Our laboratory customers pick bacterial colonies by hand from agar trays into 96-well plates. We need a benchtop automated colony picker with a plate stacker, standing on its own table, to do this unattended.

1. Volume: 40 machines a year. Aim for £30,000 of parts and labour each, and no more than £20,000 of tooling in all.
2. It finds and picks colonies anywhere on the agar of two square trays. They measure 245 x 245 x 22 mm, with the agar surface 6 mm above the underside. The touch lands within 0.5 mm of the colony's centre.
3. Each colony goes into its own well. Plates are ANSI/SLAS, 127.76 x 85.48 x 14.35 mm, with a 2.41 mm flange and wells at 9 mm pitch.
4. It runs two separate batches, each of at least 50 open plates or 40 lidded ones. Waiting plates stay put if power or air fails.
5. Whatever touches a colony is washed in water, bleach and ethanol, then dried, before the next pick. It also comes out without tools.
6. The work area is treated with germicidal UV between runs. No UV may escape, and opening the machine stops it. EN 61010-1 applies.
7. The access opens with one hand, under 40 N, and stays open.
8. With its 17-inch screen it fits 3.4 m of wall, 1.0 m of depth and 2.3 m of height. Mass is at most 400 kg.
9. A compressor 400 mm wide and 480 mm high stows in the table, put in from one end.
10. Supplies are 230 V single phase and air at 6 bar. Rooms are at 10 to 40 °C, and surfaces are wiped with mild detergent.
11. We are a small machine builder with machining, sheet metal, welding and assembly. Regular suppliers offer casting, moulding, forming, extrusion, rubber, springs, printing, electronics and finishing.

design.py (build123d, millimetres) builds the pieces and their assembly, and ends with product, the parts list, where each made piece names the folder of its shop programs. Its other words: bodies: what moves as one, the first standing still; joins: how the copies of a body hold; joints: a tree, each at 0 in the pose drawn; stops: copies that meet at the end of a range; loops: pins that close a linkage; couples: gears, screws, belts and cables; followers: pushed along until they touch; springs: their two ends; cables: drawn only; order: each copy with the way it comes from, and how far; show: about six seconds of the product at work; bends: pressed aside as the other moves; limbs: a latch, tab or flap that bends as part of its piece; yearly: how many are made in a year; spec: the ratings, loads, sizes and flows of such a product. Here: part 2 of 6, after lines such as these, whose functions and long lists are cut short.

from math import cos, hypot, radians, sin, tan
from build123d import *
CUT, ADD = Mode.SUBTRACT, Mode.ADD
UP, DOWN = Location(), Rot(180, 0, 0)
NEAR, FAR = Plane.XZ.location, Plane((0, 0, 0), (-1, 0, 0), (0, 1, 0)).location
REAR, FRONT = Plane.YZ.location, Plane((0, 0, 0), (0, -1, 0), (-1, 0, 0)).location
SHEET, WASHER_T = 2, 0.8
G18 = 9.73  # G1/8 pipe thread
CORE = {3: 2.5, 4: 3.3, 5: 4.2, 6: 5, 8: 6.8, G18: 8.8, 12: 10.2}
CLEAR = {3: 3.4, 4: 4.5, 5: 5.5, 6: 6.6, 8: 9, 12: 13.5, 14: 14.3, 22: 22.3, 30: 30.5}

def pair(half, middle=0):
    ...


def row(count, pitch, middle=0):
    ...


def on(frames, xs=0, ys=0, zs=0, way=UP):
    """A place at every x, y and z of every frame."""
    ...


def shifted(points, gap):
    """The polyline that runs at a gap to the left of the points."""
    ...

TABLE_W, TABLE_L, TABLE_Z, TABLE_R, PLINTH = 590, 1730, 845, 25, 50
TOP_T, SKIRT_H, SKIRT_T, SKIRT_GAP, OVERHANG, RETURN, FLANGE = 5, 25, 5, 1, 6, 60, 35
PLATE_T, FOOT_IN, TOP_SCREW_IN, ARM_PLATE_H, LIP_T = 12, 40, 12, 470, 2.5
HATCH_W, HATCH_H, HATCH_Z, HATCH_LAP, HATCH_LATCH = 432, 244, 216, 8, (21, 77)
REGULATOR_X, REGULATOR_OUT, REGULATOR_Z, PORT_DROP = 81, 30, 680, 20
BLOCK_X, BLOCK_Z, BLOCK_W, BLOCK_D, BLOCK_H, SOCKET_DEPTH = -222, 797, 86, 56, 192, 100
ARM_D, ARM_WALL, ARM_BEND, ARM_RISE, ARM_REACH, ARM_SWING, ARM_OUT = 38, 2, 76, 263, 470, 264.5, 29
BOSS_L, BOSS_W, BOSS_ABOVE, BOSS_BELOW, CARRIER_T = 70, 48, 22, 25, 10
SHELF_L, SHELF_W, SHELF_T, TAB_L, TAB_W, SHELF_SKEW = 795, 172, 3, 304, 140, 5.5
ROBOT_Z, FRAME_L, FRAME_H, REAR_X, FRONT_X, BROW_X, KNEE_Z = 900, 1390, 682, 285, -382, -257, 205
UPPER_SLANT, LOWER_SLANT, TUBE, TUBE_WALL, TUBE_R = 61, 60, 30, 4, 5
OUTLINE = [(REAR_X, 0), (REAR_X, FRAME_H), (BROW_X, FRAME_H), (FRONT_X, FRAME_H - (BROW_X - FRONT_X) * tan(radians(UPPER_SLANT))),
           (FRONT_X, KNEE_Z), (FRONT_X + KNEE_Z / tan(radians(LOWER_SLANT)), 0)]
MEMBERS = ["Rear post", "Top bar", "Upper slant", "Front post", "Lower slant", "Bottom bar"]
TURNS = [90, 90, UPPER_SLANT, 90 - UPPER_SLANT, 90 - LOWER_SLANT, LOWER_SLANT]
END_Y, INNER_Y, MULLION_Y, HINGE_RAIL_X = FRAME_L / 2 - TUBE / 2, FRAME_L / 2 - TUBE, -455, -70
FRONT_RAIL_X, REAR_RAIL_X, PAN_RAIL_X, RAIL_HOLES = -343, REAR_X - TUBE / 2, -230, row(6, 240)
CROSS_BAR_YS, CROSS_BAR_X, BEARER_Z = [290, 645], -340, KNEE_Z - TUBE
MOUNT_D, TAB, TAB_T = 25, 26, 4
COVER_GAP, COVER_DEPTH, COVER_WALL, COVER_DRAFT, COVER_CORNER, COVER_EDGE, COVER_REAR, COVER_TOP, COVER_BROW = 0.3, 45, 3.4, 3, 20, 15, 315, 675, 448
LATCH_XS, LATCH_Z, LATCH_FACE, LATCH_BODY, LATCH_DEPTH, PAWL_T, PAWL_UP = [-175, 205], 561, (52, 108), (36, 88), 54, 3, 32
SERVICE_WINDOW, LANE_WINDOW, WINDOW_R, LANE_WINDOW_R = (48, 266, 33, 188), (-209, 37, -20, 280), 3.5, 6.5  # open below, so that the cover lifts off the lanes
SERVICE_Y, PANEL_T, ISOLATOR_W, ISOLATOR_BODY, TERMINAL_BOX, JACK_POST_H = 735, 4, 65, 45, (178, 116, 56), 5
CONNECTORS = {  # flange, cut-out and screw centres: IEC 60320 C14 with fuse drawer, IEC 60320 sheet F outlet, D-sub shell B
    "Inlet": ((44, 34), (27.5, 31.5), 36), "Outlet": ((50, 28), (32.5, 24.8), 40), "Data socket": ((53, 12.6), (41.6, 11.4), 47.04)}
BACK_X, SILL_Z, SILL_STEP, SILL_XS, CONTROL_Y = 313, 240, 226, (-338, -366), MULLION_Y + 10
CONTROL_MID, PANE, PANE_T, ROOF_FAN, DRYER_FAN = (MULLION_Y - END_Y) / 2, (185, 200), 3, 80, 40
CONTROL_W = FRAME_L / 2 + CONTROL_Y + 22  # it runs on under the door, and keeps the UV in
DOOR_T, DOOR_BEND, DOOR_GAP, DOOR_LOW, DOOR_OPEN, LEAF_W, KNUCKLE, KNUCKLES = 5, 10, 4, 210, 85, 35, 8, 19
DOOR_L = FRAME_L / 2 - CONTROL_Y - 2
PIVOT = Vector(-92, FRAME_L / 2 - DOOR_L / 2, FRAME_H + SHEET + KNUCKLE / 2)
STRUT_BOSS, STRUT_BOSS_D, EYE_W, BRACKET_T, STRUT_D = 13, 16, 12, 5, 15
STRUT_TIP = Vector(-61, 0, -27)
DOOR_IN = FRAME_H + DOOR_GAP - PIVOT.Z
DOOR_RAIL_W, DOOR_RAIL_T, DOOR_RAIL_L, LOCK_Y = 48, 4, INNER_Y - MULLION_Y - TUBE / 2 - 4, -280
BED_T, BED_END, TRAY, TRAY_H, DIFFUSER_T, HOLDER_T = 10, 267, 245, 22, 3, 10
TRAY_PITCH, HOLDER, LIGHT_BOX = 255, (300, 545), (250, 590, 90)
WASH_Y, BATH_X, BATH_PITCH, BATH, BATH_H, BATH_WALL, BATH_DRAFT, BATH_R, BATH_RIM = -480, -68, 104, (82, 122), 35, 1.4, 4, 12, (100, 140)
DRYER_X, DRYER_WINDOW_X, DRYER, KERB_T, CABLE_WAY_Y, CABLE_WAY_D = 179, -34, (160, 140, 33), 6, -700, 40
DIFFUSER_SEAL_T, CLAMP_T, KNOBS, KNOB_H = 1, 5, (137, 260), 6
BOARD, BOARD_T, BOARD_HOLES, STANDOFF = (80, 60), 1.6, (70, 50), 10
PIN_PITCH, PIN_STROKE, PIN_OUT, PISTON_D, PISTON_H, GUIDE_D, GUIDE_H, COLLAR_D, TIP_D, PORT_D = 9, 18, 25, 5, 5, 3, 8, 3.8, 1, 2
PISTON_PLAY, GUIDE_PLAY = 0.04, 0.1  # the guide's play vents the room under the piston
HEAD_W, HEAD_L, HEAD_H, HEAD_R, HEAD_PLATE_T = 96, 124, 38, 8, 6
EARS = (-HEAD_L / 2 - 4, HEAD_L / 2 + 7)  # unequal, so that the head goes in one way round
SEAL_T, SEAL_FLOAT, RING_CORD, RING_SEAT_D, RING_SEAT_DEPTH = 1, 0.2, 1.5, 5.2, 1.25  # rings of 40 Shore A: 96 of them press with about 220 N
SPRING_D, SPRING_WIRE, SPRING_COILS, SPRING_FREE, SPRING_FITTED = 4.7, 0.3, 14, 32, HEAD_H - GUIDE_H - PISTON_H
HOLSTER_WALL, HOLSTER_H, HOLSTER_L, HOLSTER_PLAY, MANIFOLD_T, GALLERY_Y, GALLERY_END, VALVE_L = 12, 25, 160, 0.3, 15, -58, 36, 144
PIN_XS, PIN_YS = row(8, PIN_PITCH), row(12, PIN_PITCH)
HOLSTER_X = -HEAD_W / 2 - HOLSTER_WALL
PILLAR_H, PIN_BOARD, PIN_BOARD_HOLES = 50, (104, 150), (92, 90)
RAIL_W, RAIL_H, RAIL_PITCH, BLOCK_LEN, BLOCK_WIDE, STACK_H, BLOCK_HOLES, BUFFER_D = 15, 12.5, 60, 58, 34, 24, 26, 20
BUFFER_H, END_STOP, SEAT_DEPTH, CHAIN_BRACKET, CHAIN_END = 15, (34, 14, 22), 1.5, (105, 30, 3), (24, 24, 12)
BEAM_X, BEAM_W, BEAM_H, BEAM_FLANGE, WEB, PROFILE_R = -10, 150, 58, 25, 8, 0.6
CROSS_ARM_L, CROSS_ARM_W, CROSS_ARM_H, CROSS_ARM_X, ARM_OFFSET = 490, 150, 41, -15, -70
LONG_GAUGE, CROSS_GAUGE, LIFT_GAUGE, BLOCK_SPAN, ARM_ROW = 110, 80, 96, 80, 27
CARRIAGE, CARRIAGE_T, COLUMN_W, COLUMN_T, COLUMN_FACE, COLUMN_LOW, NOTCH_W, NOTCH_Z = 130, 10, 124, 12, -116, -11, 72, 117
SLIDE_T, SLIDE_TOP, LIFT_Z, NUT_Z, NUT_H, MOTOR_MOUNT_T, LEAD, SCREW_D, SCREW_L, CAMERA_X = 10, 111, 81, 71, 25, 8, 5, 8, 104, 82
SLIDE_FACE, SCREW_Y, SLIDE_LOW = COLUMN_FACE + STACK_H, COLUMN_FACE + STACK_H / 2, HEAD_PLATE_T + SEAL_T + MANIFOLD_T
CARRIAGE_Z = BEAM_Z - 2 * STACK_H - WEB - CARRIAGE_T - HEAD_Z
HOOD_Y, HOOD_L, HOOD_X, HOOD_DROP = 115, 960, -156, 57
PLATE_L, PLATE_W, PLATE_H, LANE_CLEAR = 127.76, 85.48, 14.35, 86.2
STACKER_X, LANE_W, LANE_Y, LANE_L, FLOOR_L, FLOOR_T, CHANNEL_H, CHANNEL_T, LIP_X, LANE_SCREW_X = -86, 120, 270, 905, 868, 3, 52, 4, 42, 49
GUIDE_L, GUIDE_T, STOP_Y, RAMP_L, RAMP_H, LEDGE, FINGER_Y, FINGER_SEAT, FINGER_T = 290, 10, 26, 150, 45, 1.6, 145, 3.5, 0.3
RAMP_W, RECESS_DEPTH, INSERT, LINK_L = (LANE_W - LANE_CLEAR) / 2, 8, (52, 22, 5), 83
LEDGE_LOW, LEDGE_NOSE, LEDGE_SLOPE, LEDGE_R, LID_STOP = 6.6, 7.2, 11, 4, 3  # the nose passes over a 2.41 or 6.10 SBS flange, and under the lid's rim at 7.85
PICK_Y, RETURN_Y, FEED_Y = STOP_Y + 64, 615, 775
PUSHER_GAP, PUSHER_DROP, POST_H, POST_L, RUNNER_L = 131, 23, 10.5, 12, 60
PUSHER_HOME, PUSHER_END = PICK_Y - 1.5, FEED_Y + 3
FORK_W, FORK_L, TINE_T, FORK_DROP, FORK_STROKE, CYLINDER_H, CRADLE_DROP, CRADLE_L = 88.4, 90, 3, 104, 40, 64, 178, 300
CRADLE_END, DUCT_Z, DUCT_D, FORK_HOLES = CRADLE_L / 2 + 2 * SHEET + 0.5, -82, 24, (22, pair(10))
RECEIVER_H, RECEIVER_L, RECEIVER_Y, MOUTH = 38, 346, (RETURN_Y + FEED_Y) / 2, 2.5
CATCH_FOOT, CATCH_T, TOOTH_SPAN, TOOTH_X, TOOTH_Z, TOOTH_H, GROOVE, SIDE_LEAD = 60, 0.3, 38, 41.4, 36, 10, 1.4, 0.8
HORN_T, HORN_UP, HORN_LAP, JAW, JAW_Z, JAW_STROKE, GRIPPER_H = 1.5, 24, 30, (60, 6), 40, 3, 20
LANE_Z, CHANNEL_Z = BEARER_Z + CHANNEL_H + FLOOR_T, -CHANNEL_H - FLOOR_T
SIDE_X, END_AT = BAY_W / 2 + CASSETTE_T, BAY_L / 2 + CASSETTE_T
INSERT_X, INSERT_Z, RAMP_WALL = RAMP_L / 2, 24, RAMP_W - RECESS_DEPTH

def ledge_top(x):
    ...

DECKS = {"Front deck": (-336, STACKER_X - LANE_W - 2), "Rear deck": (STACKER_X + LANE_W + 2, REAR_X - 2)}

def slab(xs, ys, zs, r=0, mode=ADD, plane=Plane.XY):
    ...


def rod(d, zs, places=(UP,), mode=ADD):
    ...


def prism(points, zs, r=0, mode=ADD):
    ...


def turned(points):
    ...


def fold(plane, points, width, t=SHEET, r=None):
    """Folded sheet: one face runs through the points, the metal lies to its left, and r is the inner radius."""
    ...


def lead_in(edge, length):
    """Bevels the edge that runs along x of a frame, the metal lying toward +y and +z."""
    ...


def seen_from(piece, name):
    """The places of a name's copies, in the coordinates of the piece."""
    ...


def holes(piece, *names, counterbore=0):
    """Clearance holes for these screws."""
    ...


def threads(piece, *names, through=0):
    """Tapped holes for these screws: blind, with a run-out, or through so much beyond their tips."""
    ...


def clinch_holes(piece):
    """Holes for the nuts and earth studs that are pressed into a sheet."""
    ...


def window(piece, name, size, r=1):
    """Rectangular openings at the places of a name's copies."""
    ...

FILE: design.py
def make_corner_plate():
    side = RETURN - SHEET
    with BuildPart() as plate:
        slab((0, side), (0, side), (0, PLATE_T))
        fillet(plate.edges().filter_by(Axis.Z).sort_by_distance((0, 0, 0))[0], TABLE_R - SHEET)
        rod(12, (0, PLATE_T), on(UP, FOOT_IN, FOOT_IN), CUT)
        rod(5, (0, PLATE_T), on(UP, TOP_SCREW_IN, TOP_SCREW_IN), CUT)
    return plate.part


def make_table_top():
    with BuildPart() as top:
        slab(pair(TABLE_W / 2 + OVERHANG), pair(TABLE_L / 2 + OVERHANG), (0, TOP_T), TABLE_R + OVERHANG)
        holes("Table top", "Top screw", "Mount screw")
    return top.part


def make_skirt():
    with BuildPart() as skirt:
        for out, mode in (OVERHANG, ADD), (OVERHANG - SKIRT_T, CUT):
            slab(pair(TABLE_W / 2 + out), pair(TABLE_L / 2 + out), (0, SKIRT_H), TABLE_R + out, mode)
        slab((TABLE_W / 2, TABLE_W), pair(SKIRT_GAP / 2), (0, SKIRT_H), mode=CUT)  # weld gap
    return skirt.part


def make_hatch():
    with BuildPart() as hatch:
        slab(pair(HATCH_W / 2), pair(HATCH_H / 2), (0, SHEET), 3)
        window("Hatch", "Hatch latch", (HATCH_LATCH[0] - 4.6, HATCH_LATCH[1] - 12.6))
    return hatch.part


def make_hatch_lip():  # two, staggered, hook over the opening's edge
    with BuildPart() as lip:
        slab(pair(HATCH_W / 2 - HATCH_LAP - 0.4), (0, 24), (0, LIP_T), 3)
    return lip.part


def make_pawl():  # the flats that key it to its latch's spindle are left out
    with BuildPart() as pawl:
        slab(pair(10), (-10, 42), (0, PAWL_T), 4)
        holes("Pawl", "Pawl screw")
    return pawl.part


def make_regulator_bracket():
    with BuildPart() as bracket:
        fold(Plane.YZ, [(-REGULATOR_OUT - 22, 0), (0, 0), (0, 38)], 56)
        fillet(bracket.edges().filter_by(Axis.Z).group_by(Axis.Y)[0], 20)
        holes("Regulator bracket", "Bracket screw", "Regulator")
    return bracket.part


# Arm and shelf
def make_arm_block():
    with BuildPart() as block:
        slab(pair(BLOCK_W / 2), (ARM_OUT - BLOCK_D, ARM_OUT), (-BLOCK_H, 0))
        rod(ARM_D + 0.2, (0, -SOCKET_DEPTH), mode=CUT)
        holes("Arm block", "Block screw", counterbore=11)
        rod(8, (10, -24), seen_from("Arm block", "Set screw"), CUT)
    return block.part


def make_arm_plate():  # takes the arm's moment into the table's corner
    with BuildPart() as plate:
        slab(pair(47), (-ARM_PLATE_H, 0), (0, PLATE_T), 5)
        threads("Arm plate", "Block screw", through=6)
    return plate.part


def make_arm():
    with BuildPart() as arm:
        with BuildLine(Plane.XZ):
            FilletPolyline((0, 0), (0, ARM_RISE), (ARM_REACH + BOSS_L / 2, ARM_RISE), radius=ARM_BEND)
        with BuildSketch():
            Circle(ARM_D / 2)
            Circle(ARM_D / 2 - ARM_WALL, mode=CUT)
        sweep()
        holes("Arm", "Boss screw")
    return arm.part


def make_boss():
    with BuildPart() as boss:
        slab(pair(BOSS_W / 2), (-BOSS_BELOW, BOSS_ABOVE), pair(BOSS_L / 2), 12)
        rod(ARM_D + 0.2, pair(BOSS_L / 2), mode=CUT)
        holes("Boss", "Boss screw")
    return boss.part


def make_carrier():
    with BuildPart() as carrier:
        slab((10 - SHELF_W, TAB_W - 14), pair(TAB_L / 2 - 6), (0, CARRIER_T), 20)
        for xs in (-135, -40), (0, 55):
            slab(xs, pair(TAB_L / 2 - 45), (0, CARRIER_T), 15, CUT)
        threads("Carrier", "Boss screw", "Shelf screw")
    return carrier.part


def make_shelf():
    half = [(-SHELF_W, -SHELF_L / 2), (0, -SHELF_L / 2), (0, -TAB_L / 2), (TAB_W, -TAB_L / 2)]
    with BuildPart() as shelf:
        prism(half + [(x, -y) for x, y in reversed(half)], (0, SHELF_T), 14)
        holes("Shelf", "Shelf screw")
    return shelf.part


# Frame
def tube(length, start=0, end=0):
    """Square tube along x under z = 0, mitred for the turns at its ends."""
    slab(pair(TUBE / 2), (-TUBE, 0), (0, length), TUBE_R, plane=Plane.YZ)
    slab(pair(TUBE / 2 - TUBE_WALL), (TUBE_WALL - TUBE, -TUBE_WALL), (0, length), TUBE_R - TUBE_WALL, CUT, Plane.YZ)
    if start:
        split(bisect_by=Plane.YZ.rotated((0, -start / 2, 0)))
    if end:
        split(bisect_by=Plane(Pos(length, 0, 0) * Rot(0, end / 2, 0) * FRONT))


def make_member(name):
    i = MEMBERS.index(name)
    (x0, z0), (x1, z1) = OUTLINE[i], OUTLINE[(i + 1) % 6]
    with BuildPart() as member:
        tube(hypot(x1 - x0, z1 - z0), TURNS[i], TURNS[(i + 1) % 6])
        threads(name, "Roof screw", "Beam screw", "Control screw", "Apron screw")
    return member.part


def make_mullion_bar():
    with BuildPart() as bar:
        tube(HINGE_RAIL_X - TUBE / 2 - BROW_X, end=UPPER_SLANT)
        threads("Mullion bar", "Roof screw")
    return bar.part


def make_rail():
    xs = [INNER_Y + y for y in RAIL_HOLES]
    with BuildPart() as rail:
        tube(2 * INNER_Y)
        rod(4, (0, -TUBE_WALL), on(UP, xs) + on(UP, xs, -TUBE / 2, -TUBE / 2, NEAR), CUT)
    return rail.part


def make_cross_bar():
    with BuildPart() as bar:
        tube(REAR_X - CROSS_BAR_X)
        threads("Cross bar", "Channel screw", "Pillar")
    return bar.part


def make_mount():
    with BuildPart() as mount:
        rod(MOUNT_D, (0, ROBOT_Z - TABLE_Z))
        threads("Mount", "Mount screw")
    return mount.part


def make_tab():
    with BuildPart() as tab:
        slab(pair(TAB / 2), pair(TAB / 2), (0, TAB_T), 1)
        threads("Tab", "Cover screw")
    return tab.part


def make_strut_boss():
    with BuildPart() as boss:
        rod(STRUT_BOSS_D, (0, STRUT_BOSS))
        rod(5, (0, STRUT_BOSS), mode=CUT)
    return boss.part


# Covers and panels
def cover_form(way, inset=0, below=0):
    """An end cover's solid shape toward +z or -z, inset all over, and carried on below its rim."""
    points = [(COVER_REAR, 0), (COVER_REAR, COVER_TOP), (FRONT_X + (COVER_TOP - COVER_BROW) / tan(radians(UPPER_SLANT)), COVER_TOP), (FRONT_X, COVER_BROW), *OUTLINE[4:]]
    with BuildPart() as form:
        with BuildSketch(Plane.XY.offset(-below)) as rim:
            Polygon(*points, align=None)
            fillet(rim.vertices(), COVER_CORNER)
            if inset:
                offset(amount=below * tan(radians(COVER_DRAFT)) - inset)
        extrude(amount=COVER_DEPTH - inset + below, taper=COVER_DRAFT)
        fillet(form.edges().group_by(Axis.Z)[-1], COVER_EDGE - inset)
        if way < 0:
            mirror(about=Plane.XY, mode=Mode.REPLACE)
    return form.part


def cover_windows(name):
    opening, r = (SERVICE_WINDOW, WINDOW_R) if name == "Right cover" else (LANE_WINDOW, LANE_WINDOW_R)
    latch = [size / 2 + 0.3 for size in LATCH_BODY]
    return [(opening[:2], opening[2:], r), *[(pair(latch[0], x), pair(latch[1], LATCH_Z), WINDOW_R) for x in LATCH_XS]]

def make_cover(name):
    way = 1 if name == "Right cover" else -1
    with BuildPart() as cover:
        add(cover_form(way))
        add(cover_form(way, COVER_WALL), mode=CUT)
        split(bisect_by=Plane((0, 0, way * COVER_GAP), z_dir=(0, 0, way)))
        for xs, ys, r in cover_windows(name):
            slab(xs, ys, pair(COVER_DEPTH), r, CUT)
        holes(name, "Cover screw")
    return cover.part


def make_lane_filler():  # shuts the left cover's slot under the lanes
    with BuildPart() as filler:
        slab(pair((LANE_WINDOW[1] - LANE_WINDOW[0]) / 2 + 6), (0, 114), (0, SHEET), 3)
    return filler.part


def make_service_frame():
    out = SERVICE_Y - FRAME_L / 2
    with BuildPart() as frame:
        fold(Plane.YZ, [(0, 10), (0, 28), (SHEET - out, 28), (SHEET - out, 198)], 240)
        window("Service frame", "Service panel", (178, 114), 2)
        holes("Service frame", "Service screw")
    return frame.part


def make_service_panel():
    with BuildPart() as panel:
        slab(pair(108), pair(68), (0, PANEL_T), 3)
        rod(ISOLATOR_BODY + 1, (0, -PANEL_T), seen_from("Service panel", "Isolator"), CUT)
        for name, (_, opening, _) in CONNECTORS.items():
            window("Service panel", name, opening)
        holes("Service panel", "Air inlet")
        threads("Service panel", "Service screw", "Isolator screw", "Socket screw", "Jack post", "Box screw", through=3)
        clinch_holes("Service panel")
    return panel.part


def hat(w, length, h, foot, gap):
    """A folded box, open below, with a foot at each end of y; its other two walls stop at a gap."""
    fold(Plane.YZ, [(length + foot, SHEET), (length, SHEET), (length, h), (-length, h), (-length, SHEET), (-length - foot, SHEET)], 2 * w - 4 * SHEET - 1)
    fold(Plane.XZ, [(w, gap), (w, h), (-w, h), (-w, gap)], 2 * length - 4 * SHEET - 1)


def make_terminal_box():  # shuts in the backs of the isolator, inlet and outlets
    length, w, h = TERMINAL_BOX
    with BuildPart() as box:
        hat(w / 2, length / 2, h, 18, 0.5)
        add(box.part, rotation=(0, 0, 90), mode=Mode.REPLACE)
        rod(DUCT_D, (0, -SHEET), seen_from("Terminal box", "Box grommet"), CUT)
        rod(CLEAR[4], (0, -10), seen_from("Terminal box", "Service screw"), CUT)
        holes("Terminal box", "Box screw")
    return box.part


def make_roof():
    edge, half = HINGE_RAIL_X - TUBE / 2, FRAME_L / 2
    with BuildPart() as roof:
        prism([(BROW_X, -half), (REAR_X, -half), (REAR_X, half), (edge, half), (edge, CONTROL_Y), (BROW_X, CONTROL_Y)], (0, SHEET), 2)
        for y in row(7, 9):  # a round grille
            slab(pair(round((36 ** 2 - y ** 2) ** 0.5)), pair(2.5, y), (-SHEET, 0), 2, CUT, Plane(seen_from("Roof", "Roof fan")[0]))
        holes("Roof", "Roof screw", "Hinge screw", "Roof fan screw")
    return roof.part


def make_back():
    x, low, high = BACK_X - SHEET, TUBE + 5, FRAME_H - TUBE - 5
    with BuildPart() as back:
        fold(Plane.XZ, [(REAR_X, FRAME_H), (REAR_X, high), (x, high), (x, low), (REAR_X, low), (REAR_X, 0)], FRAME_L)
        holes("Back", "Back screw", "Tray screw")
    return back.part


def make_cable_tray():
    with BuildPart() as tray:
        fold(Plane.XZ, [(-60, 0), (0, 0), (0, 70)], 1200)
        clinch_holes("Cable tray")
    return tray.part


def make_apron():
    inner, outer = SILL_XS
    with BuildPart() as apron:
        fold(Plane.XZ, [OUTLINE[5], OUTLINE[4], (FRONT_X, SILL_STEP), (outer, SILL_STEP), (outer, SILL_Z), (inner, SILL_Z)], FRAME_L)
        for ys in (-FRAME_L, 1 - INNER_Y), (INNER_Y - 1, FRAME_L):
            slab((FRONT_X - SHEET, inner), ys, (SILL_STEP - 6, SILL_Z + SHEET), mode=CUT)
        holes("Apron", "Apron screw")
        clinch_holes("Apron")
    return apron.part


def make_control_panel():
    with BuildPart() as panel:
        fold(Plane.XZ, [(FRONT_X, SILL_STEP + 4), OUTLINE[3], OUTLINE[2]], CONTROL_W, r=3)
        window("Control panel", "Pane", (PANE[1] - 24, PANE[0] - 24), 30)
        holes("Control panel", "Control screw", "Stop switch", "Lamp", "Key switch")
    return panel.part


def make_pane():
    with BuildPart() as pane:
        slab(pair(PANE[1] / 2), pair(PANE[0] / 2), (0, PANE_T), 10)
    return pane.part


def make_door():
    line = shifted([(FRONT_X, DOOR_LOW), OUTLINE[3], OUTLINE[2], (PIVOT.X - 5, FRAME_H)], DOOR_GAP)
    with BuildPart() as door:
        fold(Plane.XZ, [p - (PIVOT.X, PIVOT.Z) for p in line], DOOR_L, DOOR_T, DOOR_BEND)
        rod(5.5, (0, -DOOR_T), seen_from("Door", "Door washer"), CUT)  # room for the acrylic to grow with heat
        holes("Door", "Handle screw")
    return door.part


def make_door_rail():  # takes the struts' thrust, and spreads their moment along the acrylic
    with BuildPart() as rail:
        slab(pair(DOOR_RAIL_W / 2), pair(DOOR_RAIL_L / 2), (0, DOOR_RAIL_T), 3)
        threads("Door rail", "Door screw")
    return rail.part


def make_strut_bracket():
    top = DOOR_IN - DOOR_RAIL_T - STRUT_TIP.Z
    with BuildPart() as bracket:
        fold(Plane.YZ, [(26, top), (-BRACKET_T, top), (-BRACKET_T, -10)], 36, BRACKET_T)
        threads("Strut bracket", "Strut pin")
    return bracket.part


def make_lamp_hood():
    with BuildPart() as hood:
        fold(Plane.XZ, [(BEAM_X - BEAM_W / 2 - 2 - HOOD_X, 0), (0, 0), (0, -HOOD_DROP)], HOOD_L, r=4)
        holes("Lamp hood", "Hood screw")
        clinch_holes("Lamp hood")
    return hood.part


def make_pan():
    with BuildPart() as pan:
        slab((OUTLINE[5][0] - 12, REAR_X - 2), pair(INNER_Y - 1), (0, SHEET), 3)
        with BuildSketch():
            with Locations((0, -610), (0, BED_END)), GridLocations(16, 0, 24, 1):  # vents; drains under the bed's open end
                SlotOverall(80, 6, 90)
        extrude(amount=SHEET, mode=CUT)
        rod(4.2, (0, SHEET), seen_from("Pan", "Standoff"), CUT)
        holes("Pan", "Pan screw")
        clinch_holes("Pan")
    return pan.part


def make_valve_board():
    with BuildPart() as board:
        slab(pair(BOARD[0] / 2), pair(BOARD[1] / 2), (0, BOARD_T))
        rod(3.2, (0, BOARD_T), on(UP, pair(BOARD_HOLES[0] / 2), pair(BOARD_HOLES[1] / 2)), CUT)
    return board.part


def make_pin_board():
    with BuildPart() as board:
        slab(pair(PIN_BOARD[0] / 2), pair(PIN_BOARD[1] / 2), (0, BOARD_T))
        rod(4.3, (0, BOARD_T), on(UP, pair(PIN_BOARD_HOLES[0] / 2), pair(PIN_BOARD_HOLES[1] / 2)), CUT)
    return board.part


# Bed
def make_bed():
    with BuildPart() as bed:
        slab((FRONT_RAIL_X - 13, REAR_X - 2), (1 - INNER_Y, BED_END), (0, BED_T), 5)
        window("Bed", "Agar tray", (TRAY - 20, TRAY - 20), 10)
        holes("Bed", "Bed screw")
        threads("Bed", "Light screw", "Holder knob", "Clamp knob", "Dryer screw", "Earth screw", through=6)
    return bed.part


def make_kerb():  # bedded on silicone: it shuts the gaps round the bed, and leads a spill off at the stacker's end, far from the mains
    front, rear, end = FRONT_RAIL_X - 13, BACK_X - SHEET - 1, 1 - INNER_Y
    posts, inner = (FRONT_X + TUBE + 1, REAR_X - TUBE - 1), (FRONT_RAIL_X + 10, REAR_RAIL_X - 8)
    with BuildPart() as kerb:
        prism([(front, BED_END), (front, end), (posts[0], end), (posts[0], -SERVICE_Y), (posts[1], -SERVICE_Y), (posts[1], end), (rear, end), (rear, BED_END),
               (inner[1], BED_END), (inner[1], end + 24), (inner[0], end + 24), (inner[0], BED_END)], (0, KERB_T), 1)
        rod(CABLE_WAY_D, (0, -KERB_T), seen_from("Kerb", "Bed grommet"), CUT)
        holes("Kerb", "Bed screw")
    return kerb.part


def make_light_box():
    w, length, h = LIGHT_BOX[0] / 2, LIGHT_BOX[1] / 2, LIGHT_BOX[2]
    with BuildPart() as box:
        fold(Plane.XZ, [(-w - 22, h - SHEET), (-w, h - SHEET), (-w, 0), (w, 0), (w, h - SHEET), (w + 22, h - SHEET)], 2 * length)
        holes("Light box", "Light screw")
        clinch_holes("Light box")
    return box.part


def make_diffuser_seal():
    with BuildPart() as seal:
        slab(pair(HOLDER[0] / 2), pair(HOLDER[1] / 2), (0, DIFFUSER_SEAL_T), 8)
        window("Diffuser seal", "Agar tray", (TRAY - 20, TRAY - 20), 10)
        holes("Diffuser seal", "Holder knob", "Clamp knob")
    return seal.part


def make_diffuser():
    with BuildPart() as diffuser:
        slab(pair(HOLDER[0] / 2), pair(HOLDER[1] / 2), (0, DIFFUSER_T), 8)
        holes("Diffuser", "Holder knob", "Clamp knob")
    return diffuser.part


def make_tray_holder():  # takes two 245 mm square bioassay trays
    with BuildPart() as holder:
        slab(pair(HOLDER[0] / 2), pair(HOLDER[1] / 2), (0, HOLDER_T), 8)
        window("Tray holder", "Agar tray", (TRAY + 1, TRAY + 1), 5)
        holes("Tray holder", "Holder knob", "Clamp knob")
    return holder.part


def make_tray_clamp():  # is pushed onto a tray's corner, as far as its wide hole allows, and locked by its knob
    x, y = KNOBS[0] - TRAY / 2, KNOBS[1] - (TRAY_PITCH + TRAY) / 2
    with BuildPart() as clamp:
        prism([(-11, -11), (x + 25, -11), (x + 25, y), (x, y), (x, y + 25), (-11, y + 25)], pair(CLAMP_T / 2), 3)
        rod(7.5, pair(CLAMP_T / 2), mode=CUT)
    return clamp.part


def make_bath_holder():
    with BuildPart() as holder:
        slab(pair(1.5 * BATH_PITCH), (-92, 76), (0, HOLDER_T), 8)
        window("Bath holder", "Bath", (BATH[0] + 2.4, BATH[1] + 2.4), BATH_R)
        holes("Bath holder", "Holder knob")
    return holder.part


def bath_form(inset=0):
    with BuildPart() as form:
        with BuildSketch(Plane.XY.offset(inset)):
            RectangleRounded(BATH[0] - 2 * inset, BATH[1] - 2 * inset, BATH_R - inset)
        extrude(amount=BATH_H - inset, taper=-BATH_DRAFT)
        fillet(form.edges().group_by(Axis.Z)[0], 5 - inset)
    return form.part


def make_bath():
    with BuildPart() as bath:
        add(bath_form())
        slab(pair(BATH_RIM[0] / 2), pair(BATH_RIM[1] / 2), (BATH_H - BATH_WALL, BATH_H))
        add(bath_form(BATH_WALL), mode=CUT)
    return bath.part


def make_dryer():  # the fan's air stays unheated, because of the ethanol
    w, length, h = DRYER
    with BuildPart() as dryer:
        hat(w / 2, length / 2, h, 20, 4)
        slab(pair(PIN_XS[-1] + 4, DRYER_WINDOW_X), pair(PIN_YS[-1] + 4), (h - SHEET, h), 3, CUT)
        rod(DRYER_FAN - 8, (0, -SHEET), seen_from("Dryer", "Dryer fan"), CUT)
        holes("Dryer", "Dryer screw", "Dryer fan screw")
    return dryer.part


def make_deck(name):
    xs = DECKS[name]
    with BuildPart() as deck:
        fold(Plane.YZ.offset(sum(xs) / 2), [(INNER_Y - 2 - LANE_Y, SHEET), (0, SHEET), (0, -16)], xs[1] - xs[0])
        holes(name, "Deck screw")
    return deck.part


# Gantry
BEAM_SECTION = [(BEAM_W / 2, SEAT_DEPTH), (BEAM_W / 2, 6 - BEAM_H), (BEAM_W / 2 + BEAM_FLANGE, 6 - BEAM_H), (BEAM_W / 2 + BEAM_FLANGE, -BEAM_H),
                (BEAM_W / 2 - 5, -BEAM_H), (BEAM_W / 2 - 5, -WEB)]
CROSS_ARM_SECTION = [(CROSS_ARM_W / 2, -WEB), (CROSS_ARM_W / 2, CROSS_ARM_H - WEB), (CROSS_ARM_W / 2 - 6, CROSS_ARM_H - WEB), (CROSS_ARM_W / 2 - 6, SEAT_DEPTH)]
BEAM_SEAT, CROSS_ARM_SEAT = LONG_GAUGE + RAIL_W, CROSS_GAUGE + BLOCK_WIDE + 6  # milled flat; the long rails lie against the seat's shoulders


def extrusion(plane, half, length):
    """An aluminium profile from one half of its section."""
    with BuildSketch(plane) as section:
        Polygon(*half, *[(-u, v) for u, v in reversed(half)], align=None)
        fillet(section.vertices(), PROFILE_R)
    extrude(section.sketch, length / 2, both=True)


def make_beam():
    with BuildPart() as beam:
        extrusion(Plane.YZ, BEAM_SECTION, FRAME_L)
        slab(pair(FRAME_L / 2), pair(BEAM_SEAT / 2), (0, SEAT_DEPTH), mode=CUT)
        holes("Beam", "Beam screw")
        threads("Beam", "Long rail screw", "Track screw", "Stop screw", "Hood screw", through=3)
    return beam.part


def make_cross_arm():
    with BuildPart() as arm:
        extrusion(Plane.YZ, CROSS_ARM_SECTION, CROSS_ARM_L)
        slab(pair(CROSS_ARM_L / 2), pair(CROSS_ARM_SEAT / 2), (0, SEAT_DEPTH), mode=CUT)
        holes("Cross arm", "Arm screw")
        threads("Cross arm", "Cross rail screw", "Track screw", "Stop screw", "Chain bracket screw", through=3)
    return arm.part


def make_end_stop():  # backs a buffer, in line with the rail
    length, w, h = END_STOP
    with BuildPart() as stop:
        slab((0, length), pair(w / 2), (0, h), 1)
        holes("End stop", "Stop screw", counterbore=9)
        threads("End stop", "Buffer")
    return stop.part


def make_chain_bracket():
    length, w, t = CHAIN_BRACKET
    with BuildPart() as bracket:
        slab((-45, length - 45), pair(w / 2), (0, t), 3)
        holes("Chain bracket", "Chain bracket screw")
        threads("Chain bracket", "Chain screw")
    return bracket.part


def make_carriage():
    with BuildPart() as carriage:
        slab(pair(CARRIAGE / 2), pair(CARRIAGE / 2), (0, CARRIAGE_T), 6)
        holes("Carriage", "Carriage screw", "Column screw")
        threads("Carriage", "Chain bracket screw", through=6)
    return carriage.part


NOTCH = pair(NOTCH_W / 2), (NOTCH_Z, CARRIAGE_Z + 6), (0, COLUMN_T), 3.5


def make_column():
    with BuildPart() as column:
        slab(pair(COLUMN_W / 2), (COLUMN_LOW, CARRIAGE_Z), (0, COLUMN_T))
        slab(*NOTCH, CUT)
        threads("Column", "Lift rail screw", "Buffer", through=6)
        threads("Column", "Column screw", "Motor mount screw")
    return column.part


def make_motor_mount():  # NEMA 17 face
    with BuildPart() as mount:
        slab(pair(NOTCH_W / 2 - 3.5), (-STACK_H / 2 - COLUMN_T, 22), (0, MOTOR_MOUNT_T), 2)
        rod(22.2, (0, MOTOR_MOUNT_T), mode=CUT)
        holes("Motor mount", "Motor screw", counterbore=6.2)
        holes("Motor mount", "Motor mount screw")
    return mount.part


def make_slide():
    with BuildPart() as slide:
        slab((-LIFT_GAUGE / 2 - 19, CAMERA_X + 15), (SLIDE_LOW, SLIDE_TOP), (0, SLIDE_T), 3)
        holes("Slide", "Slide screw", "Nut block screw", "Camera screw")
        threads("Slide", "Manifold screw")
    return slide.part


def make_nut_block():
    with BuildPart() as block:
        slab(pair(23), (1.5 - STACK_H / 2, STACK_H / 2), (0, NUT_H), 1)
        rod(16.1, (0, NUT_H), mode=CUT)
        threads("Nut block", "Nut screw", "Nut block screw")
    return block.part


SEAL_ROOM = (-HEAD_W / 2, HEAD_W / 2 + 14), EARS, (0, SEAL_FLOAT), HEAD_R - 1


def make_manifold():  # an O-ring at each port presses the seal plate onto the head
    with BuildPart() as manifold:
        slab((HOLSTER_X, HEAD_W / 2 + 4), (SLIDE_FACE - 2, HOLSTER_L / 2), (0, MANIFOLD_T), 4)
        slab(*SEAL_ROOM, CUT)
        rod(PORT_D, (0, MANIFOLD_T), on(UP, PIN_XS, PIN_YS), CUT)
        rod(RING_SEAT_D, (0, RING_SEAT_DEPTH), on(UP, PIN_XS, PIN_YS), CUT)
        rod(CORE[G18], (0, HOLSTER_X - GALLERY_END), seen_from("Manifold", "Air fitting"), CUT)
        with Locations(Pos(GALLERY_END + 1.3, GALLERY_Y, MANIFOLD_T / 2) * REAR):
            Cone(CORE[G18] / 2, 0, 2.6, mode=CUT)
        rod(PORT_D, (MANIFOLD_T / 2, MANIFOLD_T), on(UP, PIN_XS, GALLERY_Y), CUT)
        holes("Manifold", "Holster screw", "Manifold screw")
        threads("Manifold", "Valve screw", "Air fitting", "Pillar")
    return manifold.part


HEAD_ROOM = (-HEAD_W / 2, HEAD_W / 2 + 10), (-HEAD_L / 2 - HOLSTER_PLAY, HEAD_L / 2), (-HOLSTER_H, 0), HEAD_R - 1
EAR_ROOM = (-HEAD_W / 2 - HOLSTER_PLAY, HEAD_W / 2 + 10), (EARS[0] - HOLSTER_PLAY, EARS[1] + HOLSTER_PLAY), (-HEAD_PLATE_T, 0), HEAD_R - 1


def make_holster():
    with BuildPart() as holster:
        slab((HOLSTER_X, HEAD_W / 2), pair(HOLSTER_L / 2), (-HOLSTER_H, 0), 4)
        slab(*HEAD_ROOM, CUT)
        slab(*EAR_ROOM, CUT)
        holes("Holster", "Thumbscrew")
        threads("Holster", "Holster screw")
    return holster.part


def make_seal_plate():  # clamped round its edge between manifold and holster; the head slides on it
    with BuildPart() as plate:
        slab((HOLSTER_X, HEAD_W / 2), pair(HOLSTER_L / 2), (0, SEAL_T), 4)
        rod(PORT_D, (0, SEAL_T), on(UP, PIN_XS, PIN_YS), CUT)
        holes("Seal plate", "Holster screw")
    return plate.part


def make_head_body():
    with BuildPart() as body:
        slab(pair(HEAD_W / 2), pair(HEAD_L / 2), (-HEAD_H, 0), HEAD_R)
        rod(PISTON_D, (0, GUIDE_H - HEAD_H), on(UP, PIN_XS, PIN_YS), CUT)
        rod(GUIDE_D, (0, -HEAD_H), on(UP, PIN_XS, PIN_YS), CUT)
        threads("Head body", "Head screw", "Thumbscrew")
    return body.part


def make_head_plate():
    with BuildPart() as plate:
        slab(pair(HEAD_W / 2), EARS, (0, HEAD_PLATE_T), HEAD_R)
        lead_in(Pos(-HEAD_W / 2, 0, HEAD_PLATE_T) * Rot(0, 0, 90) * DOWN, 2 * EARS[1])  # lifts the seal plate as the head slides in
        rod(PISTON_D / 2, (0, HEAD_PLATE_T), on(UP, PIN_XS, PIN_YS), CUT)
        holes("Head plate", "Head screw", counterbore=6.2)
    return plate.part


PISTON_R, SHANK_R, PIN_L, COLLAR_END = (PISTON_D - PISTON_PLAY) / 2, (GUIDE_D - GUIDE_PLAY) / 2, HEAD_H + PIN_OUT, HEAD_H - GUIDE_H - PIN_STROKE
PIN_PROFILE = [(TIP_D / 2, -PIN_L), (TIP_D / 2, 4 - PIN_L), (1, 8 - PIN_L), (1, 19 - PIN_L), (SHANK_R, 22 - PIN_L), (SHANK_R, -COLLAR_END),
               (COLLAR_D / 2, -COLLAR_END), (COLLAR_D / 2, -PISTON_H), (PISTON_R, -PISTON_H), (PISTON_R, 0)]


def make_pin():
    with BuildPart() as pin:
        turned([(0, -PIN_L), *PIN_PROFILE, (0, 0)])
    return pin.part


def make_pin_spring():
    return make_ring(SPRING_D, SPRING_D - 2 * SPRING_WIRE, SPRING_FITTED)


# Stacker
def fork_slots(zs):
    for x in pair(FORK_W / 2 - TINE_T / 2):
        for y in RETURN_Y, FEED_Y:
            slab(pair(TINE_T / 2 + 0.6, x), pair(FORK_L / 2 + 1, y), zs, 1, CUT)
    for x in pair(FORK_W / 2):
        slab(pair(HORN_T + 0.6, x), pair(TOOTH_SPAN / 2 + 1, FEED_Y), zs, 1, CUT)


def make_channel():
    x, h = LANE_W / 2, CHANNEL_H
    with BuildPart() as channel:
        fold(Plane.XZ.offset(-LANE_L / 2), [(-LIP_X, h), (-x, h), (-x, 0), (x, 0), (x, h), (LIP_X, h)], LANE_L, CHANNEL_T)
        fork_slots((0, h))
        holes("Channel", "Channel screw", "Axis screw")
        threads("Channel", "Guide screw", "Ramp screw", "Link screw", "Sensor screw", "Pillar", through=1)
        for way, side in (REAR, x), (FRONT, -x):
            rod(4, (0, -CHANNEL_T), [Pos(side, at.position.Y, at.position.Z) * way for at in seen_from("Channel", "Cradle screw")[:2]], CUT)
    return channel.part


def make_lane_floor():
    with BuildPart() as floor:
        slab(pair(LANE_W / 2), (0, FLOOR_L), (0, FLOOR_T), 2)
        slab(pair(2), (PUSHER_HOME - PUSHER_GAP / 2 - 8, PUSHER_END + PUSHER_GAP / 2 + POST_L + 2), (0, FLOOR_T), 1.5, CUT)
        fork_slots((0, FLOOR_T))
        rod(7, (0, CHANNEL_H), seen_from("Lane floor", "Plate sensor"), CUT)
        holes("Lane floor", "Guide screw", "Ramp screw", "Link screw", "Pillar")
    return floor.part


def make_guide():
    x, zs = LANE_CLEAR / 2, pair(GUIDE_T / 2)
    with BuildPart() as guide:
        prism([(x - 13, 0), (LANE_W / 2, 0), (LANE_W / 2, GUIDE_L), (x + 1, GUIDE_L), (x, GUIDE_L - 6), (x, STOP_Y), (x - 13, STOP_Y)], zs)
        rod(3.5, zs, on(UP, x - 0.5, STOP_Y + 0.5), CUT)
        slab((x - 2, x + FINGER_SEAT), (FINGER_Y - 50, FINGER_Y + 15), zs, 1, CUT)
        holes("Guide", "Guide screw")
        threads("Guide", "Finger screw", through=10)
    return guide.part


def make_link_guide():  # from the ramp to the cassettes
    x, y = LANE_CLEAR / 2, LINK_L / 2
    with BuildPart() as guide:
        prism([(x + 1, -y), (LANE_W / 2, -y), (LANE_W / 2, y), (x + 1, y), (x, y - 6), (x, 6 - y)], (0, GUIDE_T))
        holes("Link guide", "Link screw")
    return guide.part


def make_finger():  # presses the plate to the far guide; free, it stands 0.5 higher
    with BuildPart() as finger:
        fold(Plane.XY, [(0, -46), (-4.3, -37), (0, -13), (0, 13)], 8, FINGER_T, 1)
        holes("Finger", "Finger screw")
    return finger.part


LEDGE_LINE = [(LID_STOP, RAMP_H), (LID_STOP, ledge_top(LID_STOP)), (RAMP_L, LEDGE_NOSE)]


def ramp_recess(way):
    return pair(45, RAMP_L / 2), (12, 36), (way * RAMP_WALL, way * RAMP_W), 5


# The pusher's tall post drives the lid up the ledges until its tail rides over the post. The plungers hold it there, its nose well above the plate.
# Coming back, the plate passes under the nose, catches the lid's tail from inside, and draws it down onto itself.
def make_ramp(name):
    way = 1 if name == "Rear ramp" else -1
    with BuildPart() as ramp:
        slab((0, RAMP_L), (0, RAMP_H), (0, way * RAMP_W))
        prism([(RAMP_L, LEDGE_LOW), (0, LEDGE_LOW), (0, RAMP_H), *LEDGE_LINE], (0, -way * LEDGE))
        fillet(ramp.edges().filter_by(Axis.Z).sort_by_distance(LEDGE_LINE[1])[0], LEDGE_R)
        slab(*ramp_recess(way), CUT)
        holes(name, "Ramp screw", counterbore=7.5)
        holes(name, "Lid plunger")
        threads(name, "Insert screw")
    return ramp.part


def make_ramp_insert():  # carries the two plungers
    with BuildPart() as insert:
        slab(pair(INSERT[0] / 2), pair(INSERT[1] / 2), (0, INSERT[2]), 2)
        holes("Ramp insert", "Insert screw")
        threads("Ramp insert", "Lid plunger")
    return insert.part


def make_pusher():
    y, top = PUSHER_GAP / 2, PUSHER_DROP + POST_H
    with BuildPart() as pusher:
        fold(Plane.XZ.offset((6 - POST_L) / 2), [(-1, top), (-1, 0), (15, 0)], PUSHER_GAP + POST_L + 6)
        slab(pair(y), (PUSHER_DROP - 5, top + 5), pair(1), 1, CUT, Plane.YZ)
        with BuildSketch(Plane.YZ):
            Polygon((-y - 6, PUSHER_DROP + 4), (-y, PUSHER_DROP + 4), (-y, top), (-y - 6, top), align=None)
            Polygon((y + 2, top), (y + POST_L, top - 2.5), (y + POST_L, top), align=None)  # slips back under the parked lid's tail
        extrude(amount=1, both=True, mode=CUT)
        holes("Pusher", "Pusher screw")
    return pusher.part


# Feeding: the jaws grip the lowest plate's flange, and the fork rises to it, its horns spreading the teeth. The jaws open, the fork sinks by one plate,
# and they grip the next. The teeth stay spread until the fed plate's lid is below them, and hold the stack only once they have closed.
def make_tine(name):  # two make a fork; the return fork passes the teeth by notches
    x, h = FORK_W / 2, FORK_DROP - 0.5
    with BuildPart() as tine:
        fold(Plane.XZ, [(12, 0), (x, 0), (x, h)], FORK_L, TINE_T)
        if name == "Return tine":
            slab(pair(TOOTH_SPAN / 2 + 4), (h - 16, h + 10), pair(x), 3, CUT, Plane.YZ)
        with BuildSketch():  # slots, to set each tine true to the lane's floor
            with Locations(*on(UP, *FORK_HOLES)):
                SlotOverall(CLEAR[4] + 2, CLEAR[4])
        extrude(amount=TINE_T, mode=CUT)
    return tine.part


def make_horn():
    with BuildPart() as horn:
        slab(pair(TOOTH_SPAN / 2), (-HORN_LAP, HORN_UP), (0, HORN_T), 1)
    return horn.part


def make_cradle():
    x, y, h, ends = LANE_W + SHEET, CRADLE_END, CRADLE_DROP - 15, CRADLE_DROP + CHANNEL_Z - 6
    with BuildPart() as cradle:
        fold(Plane.XZ, [(-x, h), (-x, -SHEET), (x, -SHEET), (x, h)], CRADLE_L)
        fold(Plane.YZ, [(-y, ends), (-y, -SHEET), (y, -SHEET), (y, ends)], 2 * LANE_W - 2 * SHEET - 1)
        rod(DUCT_D, (0, -SHEET), seen_from("Cradle", "Duct grommet"), CUT)
        holes("Cradle", "Cradle screw", "Cylinder screw")
    return cradle.part


BAY_YS, RELIEF_D = pair((FEED_Y - RETURN_Y) / 2), 14
SOCKETS = [(pair(x), pair(y, middle), (0, RECEIVER_H), r) for middle in BAY_YS for x, y, r in [(SIDE_X + 0.3, END_AT + 0.3, 8), (SIDE_X + 3, CATCH_FOOT / 2 + 4, 7)]]
RELIEFS = [at for middle in BAY_YS for at in on(UP, pair(SIDE_X - 3.7), pair(END_AT - 4, middle))]


def funnel(xs, ys, zs, r):
    """The lead-in at a socket's mouth."""
    with BuildSketch(Plane.XY.offset(zs[1] - MOUTH)) as throat:
        with Locations((0, sum(ys) / 2)):
            RectangleRounded(xs[1] - xs[0], ys[1] - ys[0], r)
    extrude(throat.sketch, MOUTH, taper=-45, mode=CUT)
